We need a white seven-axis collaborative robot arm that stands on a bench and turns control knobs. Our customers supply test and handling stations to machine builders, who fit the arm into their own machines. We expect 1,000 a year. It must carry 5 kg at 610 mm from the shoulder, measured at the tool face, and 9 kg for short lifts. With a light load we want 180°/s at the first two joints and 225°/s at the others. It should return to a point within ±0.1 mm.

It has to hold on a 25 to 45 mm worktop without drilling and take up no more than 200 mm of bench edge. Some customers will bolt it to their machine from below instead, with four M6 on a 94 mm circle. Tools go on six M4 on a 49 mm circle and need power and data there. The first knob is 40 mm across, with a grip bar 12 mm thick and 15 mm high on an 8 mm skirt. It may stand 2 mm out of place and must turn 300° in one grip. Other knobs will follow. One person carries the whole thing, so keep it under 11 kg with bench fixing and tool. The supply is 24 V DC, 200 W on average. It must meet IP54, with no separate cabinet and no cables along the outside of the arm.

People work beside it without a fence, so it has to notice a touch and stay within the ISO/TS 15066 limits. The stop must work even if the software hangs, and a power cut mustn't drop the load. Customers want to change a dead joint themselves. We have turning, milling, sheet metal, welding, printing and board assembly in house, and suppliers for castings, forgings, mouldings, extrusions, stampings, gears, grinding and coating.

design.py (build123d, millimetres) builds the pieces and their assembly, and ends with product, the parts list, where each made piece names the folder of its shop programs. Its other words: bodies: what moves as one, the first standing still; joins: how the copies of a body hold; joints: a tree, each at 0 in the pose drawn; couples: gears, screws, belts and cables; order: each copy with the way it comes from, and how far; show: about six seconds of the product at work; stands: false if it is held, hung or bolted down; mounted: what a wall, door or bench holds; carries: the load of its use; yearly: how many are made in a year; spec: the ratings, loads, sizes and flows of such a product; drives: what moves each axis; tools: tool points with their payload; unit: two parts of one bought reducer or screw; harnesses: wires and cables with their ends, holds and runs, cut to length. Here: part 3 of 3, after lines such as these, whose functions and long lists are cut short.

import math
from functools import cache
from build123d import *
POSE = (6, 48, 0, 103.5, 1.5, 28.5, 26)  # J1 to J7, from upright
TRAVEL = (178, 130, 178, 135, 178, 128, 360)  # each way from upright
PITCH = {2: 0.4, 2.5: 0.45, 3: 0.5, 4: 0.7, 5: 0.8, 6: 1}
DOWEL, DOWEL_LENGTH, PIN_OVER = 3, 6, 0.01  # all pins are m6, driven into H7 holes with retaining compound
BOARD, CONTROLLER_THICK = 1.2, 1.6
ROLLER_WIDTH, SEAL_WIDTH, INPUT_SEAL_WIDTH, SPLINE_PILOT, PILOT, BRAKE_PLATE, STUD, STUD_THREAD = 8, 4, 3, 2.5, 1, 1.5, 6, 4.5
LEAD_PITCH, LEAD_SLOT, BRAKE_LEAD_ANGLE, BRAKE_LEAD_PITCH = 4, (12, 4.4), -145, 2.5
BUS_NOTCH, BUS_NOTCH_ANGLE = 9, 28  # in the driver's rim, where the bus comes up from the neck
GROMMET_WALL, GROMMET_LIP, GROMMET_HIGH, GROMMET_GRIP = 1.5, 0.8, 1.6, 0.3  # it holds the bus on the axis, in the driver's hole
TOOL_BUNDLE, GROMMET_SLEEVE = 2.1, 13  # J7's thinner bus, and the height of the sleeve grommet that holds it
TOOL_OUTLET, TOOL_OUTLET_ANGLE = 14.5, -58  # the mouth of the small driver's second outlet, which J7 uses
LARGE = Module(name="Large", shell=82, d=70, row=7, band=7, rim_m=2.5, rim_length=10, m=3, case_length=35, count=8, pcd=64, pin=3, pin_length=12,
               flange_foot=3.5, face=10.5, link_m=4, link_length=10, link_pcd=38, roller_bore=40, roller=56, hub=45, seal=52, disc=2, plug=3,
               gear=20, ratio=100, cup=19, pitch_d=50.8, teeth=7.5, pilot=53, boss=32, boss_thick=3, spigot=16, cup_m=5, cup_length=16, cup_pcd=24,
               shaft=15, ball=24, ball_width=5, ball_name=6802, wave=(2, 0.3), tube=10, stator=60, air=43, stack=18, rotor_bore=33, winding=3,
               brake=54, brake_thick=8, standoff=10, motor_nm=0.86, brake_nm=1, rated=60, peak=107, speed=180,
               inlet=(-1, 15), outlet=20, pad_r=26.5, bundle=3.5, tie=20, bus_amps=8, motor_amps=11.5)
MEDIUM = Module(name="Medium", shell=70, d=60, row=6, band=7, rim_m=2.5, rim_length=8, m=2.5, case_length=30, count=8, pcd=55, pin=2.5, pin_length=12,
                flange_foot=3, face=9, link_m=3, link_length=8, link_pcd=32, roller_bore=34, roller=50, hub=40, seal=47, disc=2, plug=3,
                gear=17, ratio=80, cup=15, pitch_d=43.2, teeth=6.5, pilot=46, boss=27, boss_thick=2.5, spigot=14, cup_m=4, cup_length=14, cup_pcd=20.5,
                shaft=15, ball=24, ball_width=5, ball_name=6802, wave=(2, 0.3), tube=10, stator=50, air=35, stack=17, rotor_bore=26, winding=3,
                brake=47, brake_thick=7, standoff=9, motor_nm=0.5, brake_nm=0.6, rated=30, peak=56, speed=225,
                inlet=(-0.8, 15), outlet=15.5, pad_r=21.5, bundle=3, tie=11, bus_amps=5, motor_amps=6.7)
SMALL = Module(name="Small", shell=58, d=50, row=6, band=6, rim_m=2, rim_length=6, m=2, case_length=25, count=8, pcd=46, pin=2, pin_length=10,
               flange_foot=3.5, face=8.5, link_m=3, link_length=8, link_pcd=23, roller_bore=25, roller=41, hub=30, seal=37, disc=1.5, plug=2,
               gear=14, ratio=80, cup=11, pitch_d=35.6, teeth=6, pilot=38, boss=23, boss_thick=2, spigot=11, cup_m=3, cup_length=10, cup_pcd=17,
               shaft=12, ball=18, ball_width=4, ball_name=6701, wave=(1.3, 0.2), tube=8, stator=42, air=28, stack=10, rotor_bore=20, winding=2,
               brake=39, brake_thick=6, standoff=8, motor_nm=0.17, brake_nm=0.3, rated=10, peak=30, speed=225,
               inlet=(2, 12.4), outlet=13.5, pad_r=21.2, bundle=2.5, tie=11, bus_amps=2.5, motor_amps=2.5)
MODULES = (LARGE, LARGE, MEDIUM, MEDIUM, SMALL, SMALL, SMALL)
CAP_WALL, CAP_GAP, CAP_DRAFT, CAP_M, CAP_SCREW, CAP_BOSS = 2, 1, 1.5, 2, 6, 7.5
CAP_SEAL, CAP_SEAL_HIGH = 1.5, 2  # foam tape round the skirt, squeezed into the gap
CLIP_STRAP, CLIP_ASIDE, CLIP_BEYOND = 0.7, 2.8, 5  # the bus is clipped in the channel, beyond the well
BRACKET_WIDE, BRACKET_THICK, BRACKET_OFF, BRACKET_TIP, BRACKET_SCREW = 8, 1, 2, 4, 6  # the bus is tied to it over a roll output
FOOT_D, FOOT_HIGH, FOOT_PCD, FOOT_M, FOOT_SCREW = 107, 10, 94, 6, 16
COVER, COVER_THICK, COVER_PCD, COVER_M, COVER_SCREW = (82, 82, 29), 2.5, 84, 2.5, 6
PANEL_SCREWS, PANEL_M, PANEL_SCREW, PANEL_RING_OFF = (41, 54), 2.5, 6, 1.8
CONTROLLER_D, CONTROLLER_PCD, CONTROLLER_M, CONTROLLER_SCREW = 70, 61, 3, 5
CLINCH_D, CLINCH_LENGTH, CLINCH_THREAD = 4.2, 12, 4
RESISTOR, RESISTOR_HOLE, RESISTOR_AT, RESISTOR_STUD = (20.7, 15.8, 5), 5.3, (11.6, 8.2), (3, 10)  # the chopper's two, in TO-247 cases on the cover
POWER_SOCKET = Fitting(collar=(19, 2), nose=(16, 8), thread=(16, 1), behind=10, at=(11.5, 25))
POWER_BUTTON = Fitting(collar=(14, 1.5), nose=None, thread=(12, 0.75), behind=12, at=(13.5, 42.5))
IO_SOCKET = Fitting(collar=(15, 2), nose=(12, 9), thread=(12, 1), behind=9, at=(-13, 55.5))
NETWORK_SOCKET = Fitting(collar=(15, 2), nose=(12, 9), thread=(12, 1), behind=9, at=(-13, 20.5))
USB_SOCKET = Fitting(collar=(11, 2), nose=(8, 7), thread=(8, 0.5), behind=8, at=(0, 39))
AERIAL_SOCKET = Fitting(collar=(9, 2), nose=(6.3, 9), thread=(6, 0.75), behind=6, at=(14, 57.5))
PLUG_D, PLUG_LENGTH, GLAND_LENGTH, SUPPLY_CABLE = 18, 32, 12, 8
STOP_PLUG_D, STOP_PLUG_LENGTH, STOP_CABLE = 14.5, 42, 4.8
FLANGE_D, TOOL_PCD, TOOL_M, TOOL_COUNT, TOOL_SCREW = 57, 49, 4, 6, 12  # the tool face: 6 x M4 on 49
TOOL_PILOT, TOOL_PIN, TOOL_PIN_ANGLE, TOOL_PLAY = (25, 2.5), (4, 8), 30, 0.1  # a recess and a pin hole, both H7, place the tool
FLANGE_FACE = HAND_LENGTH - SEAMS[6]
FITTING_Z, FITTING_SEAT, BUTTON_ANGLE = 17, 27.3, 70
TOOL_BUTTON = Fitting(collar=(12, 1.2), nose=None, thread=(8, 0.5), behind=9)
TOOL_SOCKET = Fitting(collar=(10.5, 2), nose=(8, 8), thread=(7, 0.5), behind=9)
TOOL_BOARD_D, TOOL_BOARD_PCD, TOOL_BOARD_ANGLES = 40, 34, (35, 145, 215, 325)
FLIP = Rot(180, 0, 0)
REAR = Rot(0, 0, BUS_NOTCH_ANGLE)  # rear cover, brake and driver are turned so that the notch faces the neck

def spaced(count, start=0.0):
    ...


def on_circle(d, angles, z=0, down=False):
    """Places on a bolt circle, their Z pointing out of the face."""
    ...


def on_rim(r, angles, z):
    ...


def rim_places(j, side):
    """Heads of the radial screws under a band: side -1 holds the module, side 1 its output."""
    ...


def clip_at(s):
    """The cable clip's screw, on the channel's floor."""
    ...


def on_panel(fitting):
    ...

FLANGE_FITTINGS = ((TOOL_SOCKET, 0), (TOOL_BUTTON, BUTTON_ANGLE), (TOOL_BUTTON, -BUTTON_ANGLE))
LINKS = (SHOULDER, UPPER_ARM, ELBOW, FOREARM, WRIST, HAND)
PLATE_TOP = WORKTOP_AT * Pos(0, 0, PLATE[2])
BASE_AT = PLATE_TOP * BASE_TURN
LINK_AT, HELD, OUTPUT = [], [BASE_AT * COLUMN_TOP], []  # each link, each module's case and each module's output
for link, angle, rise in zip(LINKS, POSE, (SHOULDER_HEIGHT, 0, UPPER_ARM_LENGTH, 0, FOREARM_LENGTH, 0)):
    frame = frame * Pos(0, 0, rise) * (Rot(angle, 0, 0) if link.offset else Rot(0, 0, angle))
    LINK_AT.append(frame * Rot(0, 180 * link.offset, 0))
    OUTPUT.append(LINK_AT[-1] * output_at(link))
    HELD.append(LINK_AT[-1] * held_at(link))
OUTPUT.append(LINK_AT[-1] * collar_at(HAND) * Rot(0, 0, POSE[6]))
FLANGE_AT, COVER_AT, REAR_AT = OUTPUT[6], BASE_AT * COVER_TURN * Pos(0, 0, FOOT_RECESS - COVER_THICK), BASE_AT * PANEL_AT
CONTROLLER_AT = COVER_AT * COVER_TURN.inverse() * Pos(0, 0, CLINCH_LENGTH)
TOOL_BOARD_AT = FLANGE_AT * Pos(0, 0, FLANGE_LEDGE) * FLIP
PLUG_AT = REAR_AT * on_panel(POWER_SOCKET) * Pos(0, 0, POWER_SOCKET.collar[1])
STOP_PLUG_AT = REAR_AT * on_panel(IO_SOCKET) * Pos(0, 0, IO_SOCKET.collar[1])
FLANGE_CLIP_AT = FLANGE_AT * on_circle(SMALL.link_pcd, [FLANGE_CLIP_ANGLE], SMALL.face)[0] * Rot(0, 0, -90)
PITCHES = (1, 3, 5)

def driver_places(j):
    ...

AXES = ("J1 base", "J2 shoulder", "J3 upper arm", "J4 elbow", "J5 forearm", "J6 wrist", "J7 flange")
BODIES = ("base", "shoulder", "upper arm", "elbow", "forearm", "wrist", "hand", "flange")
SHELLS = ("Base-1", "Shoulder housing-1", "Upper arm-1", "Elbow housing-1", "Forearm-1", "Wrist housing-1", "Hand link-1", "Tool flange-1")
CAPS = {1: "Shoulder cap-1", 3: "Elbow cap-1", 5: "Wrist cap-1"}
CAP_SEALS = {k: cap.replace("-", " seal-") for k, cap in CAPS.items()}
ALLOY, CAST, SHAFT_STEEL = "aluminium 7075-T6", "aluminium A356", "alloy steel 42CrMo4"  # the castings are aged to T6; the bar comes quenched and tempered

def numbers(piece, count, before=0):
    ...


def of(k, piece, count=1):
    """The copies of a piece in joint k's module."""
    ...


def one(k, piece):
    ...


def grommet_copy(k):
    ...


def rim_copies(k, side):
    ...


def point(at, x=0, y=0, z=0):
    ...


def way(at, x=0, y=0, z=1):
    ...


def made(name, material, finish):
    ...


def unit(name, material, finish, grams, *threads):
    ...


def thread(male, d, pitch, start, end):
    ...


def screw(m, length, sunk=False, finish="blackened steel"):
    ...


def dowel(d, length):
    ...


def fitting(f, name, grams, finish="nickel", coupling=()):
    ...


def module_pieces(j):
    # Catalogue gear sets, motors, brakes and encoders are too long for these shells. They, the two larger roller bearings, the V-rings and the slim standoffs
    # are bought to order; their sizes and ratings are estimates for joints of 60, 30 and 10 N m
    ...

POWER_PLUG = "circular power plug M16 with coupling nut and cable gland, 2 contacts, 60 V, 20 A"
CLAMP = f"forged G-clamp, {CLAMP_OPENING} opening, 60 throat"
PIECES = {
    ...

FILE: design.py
    **{seal[:-2]: unit(f"self-adhesive closed-cell EPDM foam tape {CAP_SEAL_HIGH} x {CAP_SEAL}, cut for the {CAPS[k][:-2].lower()}", "foam", "black rubber", 0.1) for k, seal in CAP_SEALS.items()},
    **made("Bench plate", "aluminium 6061-T6", "aluminium"), **made("Tool flange", ALLOY, "aluminium"), **made("Knob tool", "resin", "white plastic"),
    **made("Bottom cover", "aluminium 5052-H32", "aluminium"), **made("Connector panel", "aluminium 5052-H32", "white paint"),
    **made("Controller board", "FR4", "green"), **made("Tool board", "FR4", "green"),
    **{name: entry for shell in SHELLS[:7] for name, entry in made(shell[:-2], CAST, "white paint").items()},
    **{name: entry for cap in CAPS.values() for name, entry in made(cap[:-2], "ABS", "black plastic").items()},
    "Clamp frame": unit(CLAMP, "steel", "black paint", 410), "Clamp spindle": unit(CLAMP, "steel", "blackened steel", 37),
    "Foot screw": screw(FOOT_M, FOOT_SCREW, True), "Cover screw": screw(COVER_M, COVER_SCREW, True), "Controller screw": screw(CONTROLLER_M, CONTROLLER_SCREW),
    "Panel screw": screw(PANEL_M, PANEL_SCREW, finish="stainless steel"), "Cap screw": screw(CAP_M, CAP_SCREW), "Tool board screw": screw(2, 4), "Clip screw": screw(2, 4),
    "Tool screw": screw(TOOL_M, TOOL_SCREW, finish="stainless steel"), "Tool washer": unit("small washer ISO 7092 M4", "stainless steel", "stainless steel", 0.2),
    "Tool lock washer": unit("lock washer DIN 127 M4", "stainless steel", "stainless steel", 0.2),
    "Cap sealing washer": unit("EPDM sealing washer 2 x 4 x 0.5", "rubber EPDM", "black rubber", 0.01),
    "Dowel": dowel(DOWEL, DOWEL_LENGTH), "Tool pin": {"bought": "ISO2338 {}x{}".format(*TOOL_PIN)},
    "Chopper resistor": unit("thick-film power resistor LTO100, 4.7 ohm, TO-247, insulated back, on heat paste", "ceramic", "black plastic", 3.5),
    "Resistor stud": {"bought": "STUD M{}x{}".format(*RESISTOR_STUD)}, "Resistor nut": {"bought": f"ISO4035 M{RESISTOR_STUD[0]}"},
    "Controller standoff": unit("blind self-clinching standoff, M3, 12 long, barrel 4.2", "zinc steel", "zinc steel", 1.1, thread(False, CONTROLLER_M, PITCH[CONTROLLER_M], CLINCH_LENGTH, CLINCH_LENGTH - CLINCH_THREAD)),
    "Power socket": fitting(POWER_SOCKET, "circular power connector M16, 2 pins, panel, 60 V, 20 A", 16, coupling=[thread(True, *POWER_SOCKET.thread, POWER_SOCKET.collar[1], POWER_SOCKET.nose[1])]),
    "Power plug": unit(POWER_PLUG, "PA6", "black plastic", 19, thread(False, *POWER_SOCKET.thread, 0, POWER_SOCKET.nose[1] - POWER_SOCKET.collar[1])),
    "Cable gland": unit(POWER_PLUG, "PA6", "black plastic", 3),
    "Stop plug": unit("moulded cable plug M12, A-coded, 8 contacts, straight, 30 V, 2 A", "TPU", "black plastic", 12, thread(False, *IO_SOCKET.thread, 0, IO_SOCKET.nose[1] - IO_SOCKET.collar[1])),
    "Flange cable clip": unit(f"nylon P-clip {SMALL.bundle} mm, for M3", "PA6", "white plastic", 0.2), "Flange clip screw": screw(SMALL.link_m, BRACKET_SCREW),
    "Sleeve grommet": unit(f"slit silicone sleeve grommet, {GROMMET_SLEEVE} high, bore {TOOL_BUNDLE - GROMMET_GRIP:g} at the tip, for a {SMALL.bundle + 2 * GROMMET_WALL:g} hole in a {BOARD} panel",
                           "silicone", "black rubber", 0.3),
    "Power button": fitting(POWER_BUTTON, "panel push button 12 mm, latching, flush, 2 A, lit", 8, "stainless steel"),
    "IO socket": fitting(IO_SOCKET, "short screw-in socket M12, A-coded, 8 pins, 30 V, 2 A", 10, coupling=[thread(True, *IO_SOCKET.thread, IO_SOCKET.collar[1], IO_SOCKET.nose[1])]),
    "Network socket": fitting(NETWORK_SOCKET, "short screw-in socket M12, D-coded, 4 pins, Ethernet", 10),
    "USB socket": fitting(USB_SOCKET, "short screw-in socket M8, 4 pins, USB", 5),
    "Aerial socket": fitting(AERIAL_SOCKET, "screw-in SMA socket with pigtail", 3),
    "Tool socket": fitting(TOOL_SOCKET, "short screw-in socket M8, 6 pins, 30 V, 1.5 A", 4),
    "Teach button": fitting(TOOL_BUTTON, "panel push button 8 mm, momentary, flush, lit blue", 3, "#8fd8ff plastic"),
    **module_pieces(LARGE), **module_pieces(MEDIUM), **module_pieces(SMALL)}


def case_copies(k):
    single = ("bearing housing", "bearing cover", "lip seal", "roller outer ring", "circular spline", "motor case", "stator", "windings", "wave washer", "rear cover", "brake magnet", "driver board", "seam ring")
    return [*(one(k, p) for p in single), grommet_copy(k), *of(k, "case screw", MODULES[k].count), *of(k, "ball outer ring", 2), *of(k, "key pin", 2), *of(k, "spline pin", 2),
            *of(k, "standoff", 3), *of(k, "driver screw", 3), *sum(rim_copies(k, -1), [])]


def link_screws(k):
    return numbers(f"{MODULES[k].name} link screw", MODULES[k].count)


def clip_copies(k):
    return [f"{MODULES[k].name} cable clip-1", f"Clip screw-{k // 2 + 1}"]


def bracket_copies(k):
    return [f"{MODULES[k].name} {piece}-1" for piece in ("cable bracket", "bracket screw") if k + 1 in PITCHES]


def cap_fixings(k):
    return [numbers(piece, 3, k // 2 * 3) for piece in ("Cap sealing washer", "Cap screw")]


def output_pins(k):
    """They key an output to the shell that it carries."""
    return [f"Dowel-{k // 2 + 1}"] if k in PITCHES else numbers(f"{MODULES[k].name} collar pin", 2, 2 * (k == 6))


def output_copies(k):
    single = ("output flange", "roller inner ring", "cable tube", "clamp disc", "flexspline", "output encoder ring")
    fixing = [*link_screws(k), *clip_copies(k), CAPS[k], CAP_SEALS[k], *sum(cap_fixings(k), [])] if k in PITCHES else sum(rim_copies(k, 1), [])
    return [*(one(k, p) for p in single), *of(k, "flexspline screw", MODULES[k].count), *of(k, "flexspline pin", 2), *output_pins(k), *fixing, *bracket_copies(k)]


def rotor_copies(k):
    return [*(one(k, p) for p in ("rotor shaft", "rotor", "wave generator", "input seal", "brake hub", "brake disc", "motor encoder ring")), *of(k, "ball inner ring", 2)]


def module_joins(k):
    pairs = (("stator", "motor case", "glue"), ("rotor", "rotor shaft", "glue"), ("wave generator", "rotor shaft", "press"), ("brake hub", "rotor shaft", "press"),
             ("motor encoder ring", "rotor shaft", "glue"), ("output encoder ring", "cable tube", "glue"), ("cable tube", "output flange", "press"),
             ("lip seal", "bearing cover", "press"), ("input seal", "wave generator", "press"))
    pressed = {"rotor shaft": of(k, "ball inner ring", 2), "bearing housing": of(k, "spline pin", 2), "output flange": of(k, "flexspline pin", 2) + output_pins(k)}
    return [*([one(k, a), one(k, b), how] for a, b, how in pairs), [grommet_copy(k), one(k, "driver board"), "snap"],
            *([name, one(k, seat), "press"] for seat, names in pressed.items() for name in names)]


def put(names, at=None, side=1, travel=40):
    step = {"put": [names] if isinstance(names, str) else names}
    return step if at is None else step | {"from": way(at, z=side), "travel": travel}


def group(name, *steps):
    return {"group": name, "steps": list(steps)}


def module_steps(k):
    j, at, label = MODULES[k], HELD[k], f"J{k + 1}"
    first = lambda piece: put(one(k, piece))
    front = lambda *pieces: put([one(k, p) for p in pieces], at, 1, 90)
    rear = lambda *pieces: put([one(k, p) for p in pieces], at, -1, 90)
    balls = [list(pair) for pair in zip(of(k, "ball inner ring", 2), of(k, "ball outer ring", 2))]
    return [
        group(f"{label} rotor", first("rotor shaft"), front("rotor"), put(balls[0], at)),
        group(f"{label} motor", first("motor case"), rear("stator", "windings"), rear("wave washer"), put(f"@{label} rotor", at, -1, 60), rear("rear cover"), put(balls[1], at, -1),
              front("wave generator"), front("input seal"), rear("brake magnet", "brake disc", "brake hub"), put(of(k, "standoff", 3), at, -1), rear("motor encoder ring")),
        group(f"{label} output", first("output flange"), rear("cable tube"), put(of(k, "flexspline pin", 2), at, -1, 90), put(output_pins(k), at)),
        group(f"{label} module", first("bearing housing"), put(of(k, "spline pin", 2), at, -1), put(of(k, "key pin", 2), at), front("roller outer ring", "roller inner ring"),
              front("bearing cover"), front("lip seal"), put(f"@{label} output", at, 1, 90),
              rear("clamp disc"), rear("flexspline"), put(of(k, "flexspline screw", j.count), at, -1, 90), rear("circular spline"),
              put(f"@{label} motor", at, -1, 90), put(of(k, "case screw", j.count), at, 1, 60), *(put(name, at) for name in bracket_copies(k)),
              rear("output encoder ring"), rear("driver board"), put(of(k, "driver screw", 3), at, -1), put(grommet_copy(k), at, -1, 90))]


def rim_steps(k, side):
    screws, band = rim_copies(k, side)
    at = (OUTPUT if side > 0 else HELD)[k]
    return [*(put(name, at * place, 1, 20) for name, place in zip(screws, rim_places(MODULES[k], side))), {"put": band, "in_place": "opened"}]


def joint_steps(k):
    """The module goes into its shell, and the next shell onto its output."""
    steps = [*module_steps(k), put(f"@J{k + 1} module", HELD[k], 1, 100), *rim_steps(k, -1), put(one(k, "seam ring"), HELD[k])]
    if k in PITCHES:
        return [*steps, put(SHELLS[k + 1], OUTPUT[k], 1, 100), put(link_screws(k), OUTPUT[k]),
                *(put(name, OUTPUT[k]) for name in clip_copies(k))]
    carried = [*FLANGE_CLIP, "@flange"] if k == 6 else [SHELLS[k + 1]]
    return [*steps, *(put(name, OUTPUT[k], 1, 30) for name in carried), *rim_steps(k, 1)]


PANEL_COPIES = ["Power socket-1", "Power button-1", "IO socket-1", "Network socket-1", "USB socket-1", "Aerial socket-1"]
FLANGE_COPIES = ["Tool socket-1", "Teach button-1", "Teach button-2"]
FLANGE_CLIP = ["Flange cable clip-1", "Flange clip screw-1"]
TOOL_BOARD_SCREWS = numbers("Tool board screw", len(TOOL_BOARD_ANGLES))
TOOL_COPIES = [["Knob tool-1"], numbers("Tool washer", TOOL_COUNT), numbers("Tool lock washer", TOOL_COUNT), numbers("Tool screw", TOOL_COUNT)]
ORDER = [
    group("panel", put("Connector panel-1"), put(PANEL_COPIES, REAR_AT)),
    group("controller", put("Bottom cover-1"), put(numbers("Controller standoff", 4), BASE_AT, -1), put(numbers("Resistor stud", 2), BASE_AT, -1),
          put(numbers("Chopper resistor", 2), BASE_AT), put(numbers("Resistor nut", 2), BASE_AT), put("Controller board-1", BASE_AT), put(numbers("Controller screw", 4), BASE_AT)),
    group("flange", put("Tool flange-1"), put("Tool board-1", FLANGE_AT, -1), put(TOOL_BOARD_SCREWS, FLANGE_AT, -1),
          *(put(name, FLANGE_AT * on_rim(0, [angle], 0)[0]) for name, (_, angle) in zip(FLANGE_COPIES, FLANGE_FITTINGS))),
    put("Base-1"), put("Panel ring-1", REAR_AT), put("@panel", REAR_AT), put(numbers("Panel screw", 4), REAR_AT),
    *(step for k in range(7) for step in joint_steps(k)),
    *(step for k in PITCHES for step in (group(f"J{k + 1} cap", put(CAPS[k]), {"put": [CAP_SEALS[k]], "in_place": "wound"}),
                                         put(f"@J{k + 1} cap", OUTPUT[k]), *(put(names, OUTPUT[k]) for names in cap_fixings(k)))),
    put("Cover ring-1", BASE_AT, -1), put("@controller", BASE_AT, -1), put(numbers("Cover screw", 4), BASE_AT, -1), put("Bench plate-1", BASE_AT, -1), put(numbers("Foot screw", 4), BASE_AT, -1),
    put("Tool pin-1", FLANGE_AT), put(TOOL_COPIES[0], FLANGE_AT),
    *({"put": [name], "path": [way(FLANGE_AT, z=16), way(FLANGE_AT * place, z=25)]} for names in TOOL_COPIES[1:] for name, place in zip(names, on_rim(0, spaced(TOOL_COUNT), 0))),
    *(put([f"Clamp frame-{k}", f"Clamp spindle-{k}"], REAR_AT, 1, 80) for k in (1, 2)), put(["Power plug-1", "Cable gland-1"], REAR_AT), put("Stop plug-1", REAR_AT)]


# Rails: 24 V, 8 A (peaks under a second to 28 A) from an outside supply through plug, socket and a slow 10 A fuse on the controller; each board steps its logic down from it.
# The power button switches the controller's logic. The stop cable leads two loops (IO socket, pins 1-2 and 3-4) to the workplace's stop button.
# Either loop, once open, cuts two rails without the processor: the bus, and PERMIT (24 V, 1.1 A, 2 A fuse). PERMIT alone feeds the seven brake coils and wakes
# the seven gate drivers, and no motor can feed it: so the torque goes and the brakes' springs close even while a sinking arm keeps the bus alive.
# Two processors on the controller watch the speed cap, and either can cut both rails too.
# A chopper on the controller burns up to 330 W at 28 V in two resistors on the bottom cover; J2 and J4 together feed back 170 W lowering 5 kg, J2 250 W at its peak.
# The bus runs from driver to driver through the hollow shafts to the tool board. Each driver has the bridge for its motor, the switch for its brake,
# and on its underside the readers of both encoder rings. The controller keeps J7's turn, which the brake holds while the arm is off.
# The cores are loose, fine-stranded PTFE wires without a cover in the shafts. Power cores, what they bear, their contacts and the fuse ahead of them:
# AWG18 11.7 A, 10.5 A, 10 A; AWG22 6.6 A, 7 A, 6 A; AWG26 3.3 A, 3 A, 3 A; two AWG30 2.2 A, 2 A, 1.5 A.
BUS, TOOL_BUS = ("+24V", "GND", "PERMIT", "CANH", "CANL"), ("+24V", "+24V", "GND", "GND", "CANH", "CANL")
BUS_COLOURS, COIL_AMPS = dict(zip(BUS, ("red", "black", "orange", "yellow", "green"))), 0.16
INLET_FUSES, TOOL_BUS_FUSE = {MEDIUM: 6, SMALL: 3}, 1.5
BUS_WIRES = ((18, 7), (18, 5.5), (18, 4.2), (22, 3.4), (22, 2.5), (26, 2), (26, 1.4), (30, 0.5))  # AWG and amps of each section's power cores
CONTACTS = {LARGE: {"amps": 10.5}, MEDIUM: {"amps": 7}, SMALL: {"amps": 3, "mm2": 0.35}}  # Micro-Fit with RMF terminals on AWG18 and on AWG22; CLIK-Mate 2.0
SIGNAL_GAUGE = 26
OUTLET_LOOPS = {LARGE: (50, (4, -4, 5), (-3, -12, 5.5), (-10, -8, 8), (-6, -2, 10.5)), MEDIUM: (42, (1, -4, 5), (-4, -10, 5.5), (-9, -6, 8), (-5, -1, 10)),
                SMALL: (34, (2, -3, 5), (-4, -8, 5.5), (-7, -4, 8), (-4, -1, 9))}  # length, and the way over the driver
TOOL_LOOP = (32, (6, 2, 5), (3, 8, 8), (0, 8, 14), (0, 3, 16.5))  # the same at J7, into the sleeve grommet's tip
TWIST_LENGTHS = (105, 125, 89, 110, 73, 88, 110)  # through each shaft, from the grommet's grip to the tie or clip
BASE_BUS_LENGTH, NECK_LENGTHS = 125, (112, 160, 128, 150, 103, 145, 82)  # on through each link: the next module is plugged with its driver 30 or more outside the shell
BASE_SLACK = ((0, -18, 22), (-10, -2, 26), (6, 9, 32), (25, 8, 38), (27, -2, 45))
SLACK = (((-8, 12, -60), (-24, 16, -68), (-29, 2, -64)),  # the loops in which that length lies, in each link and in the flange
         ((-30, 0, -55), (-20, 16, -66), (0, 17, -73), (8, 2, -74), (-6, -6, -72), (-17, -6, -75)),
         ((-5, 12, -70), (-18, 18, -76), (-23, 3, -70)),
         ((-27, 0, -45), (-16, -12, -54), (2, -12, -64), (8, 2, -66), (-3, 12, -63), (-17, 8, -64)),
         ((-3, 10, -53), (-14, 14, -59), (-19, 2, -54)),
         ((-25, 0, -38), (-16, -10, -46), (0, -11, -53), (8, 2, -56), (-3, 11, -53), (-16, 5, -52)),
         ((-16, 4, 11), (-12, -11, 11.5), (3, -15, 12), (11, -7, 15), (6, -0.5, 18)))
COLOURS = ("white", "brown", "green", "yellow", "grey", "pink", "blue", "red")


def driver_at(k):
    return HELD[k] * driver_places(MODULES[k])[0]


def lead_end(copy, at, by="lead", **more):
    return {"on": copy, "by": by, "at": point(at), "out": way(at), "row": way(at, 0, 1, 0), **more}


def to_inlet(k):
    """The last stretch to a driver: up through the notch in a pitch housing, down from the neck in an offset link."""
    j, at = MODULES[k], driver_at(k)
    if k in PITCHES:
        return [point(at * Rot(0, 0, BUS_NOTCH_ANGLE), j.r + out, 0, z) for out, z in ((7, -12), (-1, 0))]
    return [point(at, j.inlet[0] + (11 if j is SMALL else 16), j.inlet[1] - 2, 7)]


def bus_section(k):
    """From joint k's driver, through its shaft and the link that it carries, to the next board.
    It loops from the plug into the driver's grommet: the twist ends there, short of the crimps, and the wires run clear of the board's edge and the tube's end."""
    j, out = MODULES[k], OUTPUT[k]
    board, (length, *loop) = driver_at(k) * Rot(0, 0, TOOL_OUTLET_ANGLE * (k == 6)), TOOL_LOOP if k == 6 else OUTLET_LOOPS[j]
    grip = GROMMET_SLEEVE - GROMMET_HIGH / 2 if k == 6 else (BOARD + GROMMET_HIGH - GROMMET_LIP) / 2
    grommet = {"by": grommet_copy(k), "at": point(board, z=grip), "along": way(out)}
    shaft, slack = [point(out, z=j.code + 4), point(out, z=j.face - 4)], [point([*LINK_AT, out][k], *p) for p in SLACK[k]]
    if k == 6:
        hold = {"by": FLANGE_CLIP[0], "after": FLANGE_CLIP[0], "at": point(FLANGE_CLIP_AT, 0, 2 * CLIP_ASIDE, j.bundle / 2 + CLIP_STRAP), "along": way(FLANGE_CLIP_AT, -1, 0, 0)}
        shaft += [point(out, 6, 3, 14), point(out, 7, 12, 12.5)]
    elif k in PITCHES:
        s, link = LINKS[k], LINK_AT[k]
        hold = {"by": clip_copies(k)[0], "after": clip_copies(k)[0], "at": point(link * clip_at(s), 0, 2 * CLIP_ASIDE, j.bundle / 2 + CLIP_STRAP), "along": way(link, z=-1)}
        shaft += [point(link, -s.seat - 1, 0, -9)]
    else:
        hold = {"tie": bracket_copies(k)[0], "at": point(out, z=j.face + j.tie), "along": way(out)}
    return {"g": grommet, "h": hold}, [["a", length, *(point(board, *p) for p in loop), "g", TWIST_LENGTHS[k], *shaft, "h"],
                                       {"via": ["h", NECK_LENGTHS[k], *slack, *(to_inlet(k + 1) if k < 6 else ()), "b"], "cover": "twisted"}]


def bus(k):
    """Section k of the bus ends on driver k, the last on the tool board."""
    boards, (gauge, amps) = ["Controller board-1", *(one(i, "driver board") for i in range(7)), "Tool board-1"], BUS_WIRES[k]
    holds, runs = bus_section(k - 1) if k else ({}, [{"via": ["a", BASE_BUS_LENGTH, *(point(CONTROLLER_AT, *p) for p in BASE_SLACK), "b"], "cover": "twisted"}])
    supply = "TOOL>+24V" if k == 7 else "+24V>INLET" if MODULES[k] in INLET_FUSES else "+24V"
    loads = {"+24V": amps, "GND": amps, "PERMIT": round((7 - k) * COIL_AMPS, 2)}
    return {"name": f"Bus {k + 1}", "after": boards[max(k, 1)], "holds": holds, "runs": runs,
            "ends": {"a": {"board": boards[k], "ref": "J5" if k == 7 else "J2", "fitted_in_place": k > 0, "keyed": "a natural housing for out, a black one for in", **(CONTACTS[MODULES[max(k - 1, 0)]] if k < 7 else {})},
                     "b": {"board": boards[k + 1], "ref": "J1", **(CONTACTS[MODULES[k]] if k < 7 else {})}},
            "wires": [[supply if net == "+24V" else net, f"a.{pin}", f"b.{pin}", f"AWG{gauge if net in ('+24V', 'GND') else max(gauge, SIGNAL_GAUGE)} {BUS_COLOURS[net]} PTFE flex", loads.get(net, 0.05)]
                      for pin, net in enumerate(TOOL_BUS if k == 7 else BUS, 1)]}


def module_leads(k):
    j, rear, board = MODULES[k], HELD[k] * REAR, one(k, "driver board")
    motor = lead_end(one(k, "windings"), rear * Pos(-j.lead_r, 0, j.stack_foot - j.winding) * FLIP, pitch=LEAD_PITCH)
    brake = lead_end(one(k, "brake magnet"), rear * on_circle(j.brake + 4, [BRAKE_LEAD_ANGLE], j.back - BRAKE_PLATE - 1, True)[0], pitch=BRAKE_LEAD_PITCH)
    size, reach = {LARGE: "AWG18", MEDIUM: "AWG20", SMALL: "AWG22"}[j], round(math.hypot(j.stack_foot - j.winding - j.board - 0.9, j.pad_r - j.lead_r), 1)
    return [{"name": f"J{k + 1} {name}", "after": board, "ends": {"a": end, "b": {"board": board, "ref": ref, "out": way(rear)}}, "runs": [{"via": ["a", length, "b"], **({"cover": "sleeve"} if ref == "J3" else {})}], "wires": wires}
            for name, end, length, ref, wires in (
                ("motor leads", motor, reach, "J3", [[net, f"a.{pin}", f"b.{pin}", f"{size} {colour} PTFE", j.motor_amps] for pin, net, colour in zip((1, 2, 3), "UVW", ("yellow", "green", "blue"))]),
                ("brake leads", brake, j.standoff - 1.9, "J4", [["PERMIT", "a.1", "b.1", "AWG28 red PTFE", COIL_AMPS], ["BRAKE", "a.2", "b.2", "AWG28 black PTFE", COIL_AMPS]]))]


def pigtail(copy, f, at, board, ref, after, via, nets, size="AWG28", amps=0.1, by="lead", pitch=1, cover=None):
    """The leads from the back of a socket or button to their plug on a board."""
    colours = ("black", "red") if len(nets.split()) == 2 else COLOURS
    return {"name": f"{copy.replace('-', ' ')} leads", "after": after, "runs": [{"via": ["a", *via, "b"], **({"cover": cover} if cover else {})}],
            "ends": {"a": lead_end(copy, at * Pos(0, 0, -f.behind) * FLIP, by, pitch=pitch), "b": {"board": board, "ref": ref, "fitted_in_place": True, "keyed": "by length and a label"}},
            "wires": [[net, f"a.{pin}", f"b.{pin}", f"{size} {colour} silicone", amps] for pin, (net, colour) in enumerate(zip(nets.split(), colours), 1)]}


def panel_leads(copy, f, ref, length, points, nets, **more):
    return pigtail(copy, f, REAR_AT * on_panel(f), "Controller board-1", ref, copy, [length, *(point(BASE_AT, *p) for p in points)], nets, **more)


def flange_leads(k, ref, length, points, nets, **more):
    f, angle = FLANGE_FITTINGS[k]
    return pigtail(FLANGE_COPIES[k], f, FLANGE_AT * on_rim(FITTING_SEAT, [angle], FITTING_Z)[0], "Tool board-1", ref, FLANGE_COPIES[k],
                   [length, *(point(TOOL_BOARD_AT, *p) for p in points)], nets, **more)


HARNESSES = [
    *(bus(k) for k in range(8)), *(leads for k in range(7) for leads in module_leads(k)),
    panel_leads("Power socket-1", POWER_SOCKET, "J1", 85, [(14, 36, 33), (23, 26, 48), (16, 20, 45)], "GND VIN", size="AWG18", amps=8.3, by="solder", pitch=5),
    panel_leads("Power button-1", POWER_BUTTON, "J3", 80, [(8, 30, 52), (-12, 24, 54), (-20, 22, 38)], "AUX24V LOGIC24V LAMP GND", by="solder", pitch=2),
    panel_leads("IO socket-1", IO_SOCKET, "J4", 85, [(-9, 30, 50), (-8, 8, 48), (0, 10, 36)], "STOP1A STOP1B STOP2A STOP2B RS485A RS485B GND AUX24V", cover="twisted"),
    panel_leads("Network socket-1", NETWORK_SOCKET, "J5", 65, [(-12, 37, 28), (-15, 30, 42), (-16, 14, 40)], "TX+ RX+ TX- RX-", cover="twisted"),
    panel_leads("USB socket-1", USB_SOCKET, "J6", 65, [(0, 34, 44), (0, 20, 46), (0, 20, 34)], "D- D+ GND", cover="twisted"),
    flange_leads(0, "J2", 18, [(10, 0.5, 5)], "TOOL24V GND RS485A RS485B IN1 IN2", amps=0.9),
    flange_leads(1, "J4", 13, [], "KEY2 LAMP2 GND", size="AWG30"), flange_leads(2, "J3", 14, [], "KEY1 LAMP1 GND", size="AWG30"),
    {"name": "Aerial lead", "after": "Aerial socket-1",
     "ends": {"a": lead_end("Aerial socket-1", REAR_AT * on_panel(AERIAL_SOCKET) * Pos(0, 0, -AERIAL_SOCKET.behind) * FLIP),
              "b": {"on": "Controller board-1", "by": "U.FL", "at": point(CONTROLLER_AT, -15.5, -13, CONTROLLER_THICK + 3.4), "out": [0, 0, 1], "exit": [0, 1, 0]}},
     "runs": [["a", 112, *(point(BASE_AT, *p) for p in ((10, 36, 56), (4, 12, 40), (-8, 2, 23))), "b"]], "cables": [{"kind": "coax 1.13", "d": 1.13, "from": "a", "to": "b"}]},
    {"name": "Stop cable",
     "ends": {"a": {"on": "IO socket-1", "drawn": "Stop plug-1", "by": "M12 8", "at": point(STOP_PLUG_AT, z=STOP_PLUG_LENGTH), "out": way(STOP_PLUG_AT)},
              "b": {"by": "open", "at": point(PLATE_TOP, -14, 135, -40), "out": [0, 0, 1]}},
     "runs": [["a", 116, point(PLATE_TOP, -6, 127, 38), "b"]],
     "cables": [{"kind": "4x0.25 black cable", "d": STOP_CABLE, "from": "a", "to": "b",
                 "cores": [[net, str(pin), str(pin), colour, 0.01] for pin, (net, colour) in enumerate(zip(("STOP1A", "STOP1B", "STOP2A", "STOP2B"), COLOURS), 1)]}]},
    {"name": "Supply cable",
     "ends": {"a": {"on": "Power socket-1", "drawn": "Power plug-1", "by": "M17 2", "at": point(PLUG_AT, z=PLUG_LENGTH - 8), "out": way(PLUG_AT), "amps": 20, "fitted_in_place": True},
              "b": {"by": "open", "at": point(PLATE_TOP, 36, 152, -40), "out": [0, 0, 1]}},
     "holds": {"g": {"by": "Cable gland-1", "at": point(PLUG_AT, z=PLUG_LENGTH + GLAND_LENGTH / 2), "along": way(PLUG_AT)}},
     "runs": [["a", 14, "g", 104, point(PLATE_TOP, 26, 134, 13), "b"]],
     "cables": [{"kind": "2x1.5 black rubber cable", "d": SUPPLY_CABLE, "from": "a", "to": "b", "cores": [["GND", "1", "1", "blue", 8.3], ["VIN", "2", "2", "brown", 8.3]]}]}]

WORK = (((0, 0, 0, 0, 0, 0, 150), 0.8), ((0, -12, 0, -2, 0, 14, 150), 0.4), ((25, -30, 35, -25, -45, 25, -30), 1), ((55, -6, 0, -15, 0, 21, -30), 0.7),
        ((55, 5, 0, -14, 0, 9, -30), 0.4), ((55, 5, 0, -14, 0, 9, -215), 1), ((55, -6, 0, -15, 0, 21, -215), 0.4), ((0, -12, 0, -2, 0, 14, 0), 1.2), ((0,) * 7, 0.4))

product = {
    "name": "Seven-axis collaborative robot arm, 5 kg, 610 mm",
    "yearly": 1000,
    "pieces": PIECES,
    "bodies": {"base": [SHELLS[0], *case_copies(0)],
               **{BODIES[k + 1]: [SHELLS[k + 1], *output_copies(k), *case_copies(k + 1)] for k in range(6)},
               "flange": [SHELLS[7], *output_copies(6), *FLANGE_CLIP, *FLANGE_COPIES, "Tool board-1", *TOOL_BOARD_SCREWS, "Tool pin-1", *sum(TOOL_COPIES, [])],
               **{f"rotor {k + 1}": rotor_copies(k) for k in range(7)}},
    "joins": [*(join for k in range(7) for join in module_joins(k)), *([CAP_SEALS[k], CAPS[k], "glue"] for k in PITCHES),
              ["Tool pin-1", "Tool flange-1", "press"], *([name, "Controller board-1", "solder"] for name in numbers("Chopper resistor", 2)),
              *([name, "Bottom cover-1", "press"] for name in numbers("Controller standoff", 4) + numbers("Resistor stud", 2))],  # standoffs and studs are clinched
    # The ranges are the controller's limits; it also keeps the links off each other and off the bench.
    "joints": [*({"name": AXES[k], "type": "hinge", "on": BODIES[k], "moves": BODIES[k + 1], "at": point(HELD[k]), "axis": way(HELD[k]),
                  "range": [-TRAVEL[k] - POSE[k], TRAVEL[k] - POSE[k]]} for k in range(7)),
               *({"name": f"motor {k + 1}", "type": "hinge", "on": BODIES[k], "moves": f"rotor {k + 1}", "at": point(HELD[k], z=MODULES[k].stack_top), "axis": way(HELD[k])} for k in range(7))],
    "couples": [{"follows": f"motor {k + 1}", "drive": AXES[k], "ratio": -j.ratio, "between": [one(k, "wave generator"), one(k, "flexspline")], "unit": True} for k, j in enumerate(MODULES)],
    # Motor x ratio x 0.75 gives 64, 30 and 10 N m. The level arm with 5 kg asks 44 at J2, 22 at J4 and 8 at J6; the brakes hold 100, 48 and 24 and the gears' drag.
    # Every screwed joint in the torque's way is pinned as well. The speeds are for light loads: under the full one, the windings' drop and the supply's 200 W lower them.
    "drives": [{"joint": AXES[k], "by": [one(k, "stator"), one(k, "rotor")], "rated": j.rated, "peak": j.peak, "speed": j.speed, "brake": True} for k, j in enumerate(MODULES)],
    "tools": [{"on": "Tool flange-1", "at": point(FLANGE_AT, z=FLANGE_FACE), "payload_kg": 5}],
    "carries": [{"on": ["Tool flange-1"], "newtons": 49}],
    "harnesses": HARNESSES,
    "order": ORDER,
    "show": [{"move": dict(zip(AXES, angles)), "seconds": seconds} for angles, seconds in WORK],
    "stands": False,
    "mounted": ["Bench plate-1", *numbers("Clamp spindle", 2)],
    "spec": {"grams": 9200,
             "volts": 24, "watts": 200, "ip": 54, "loads": [{"on": "Tool flange-1", "newtons": 88, "way": [0, 0, -1]}],  # the peak payload of 9 kg
             "mates": [["Tool flange-1", f"PCD {TOOL_PCD}"]]},
}
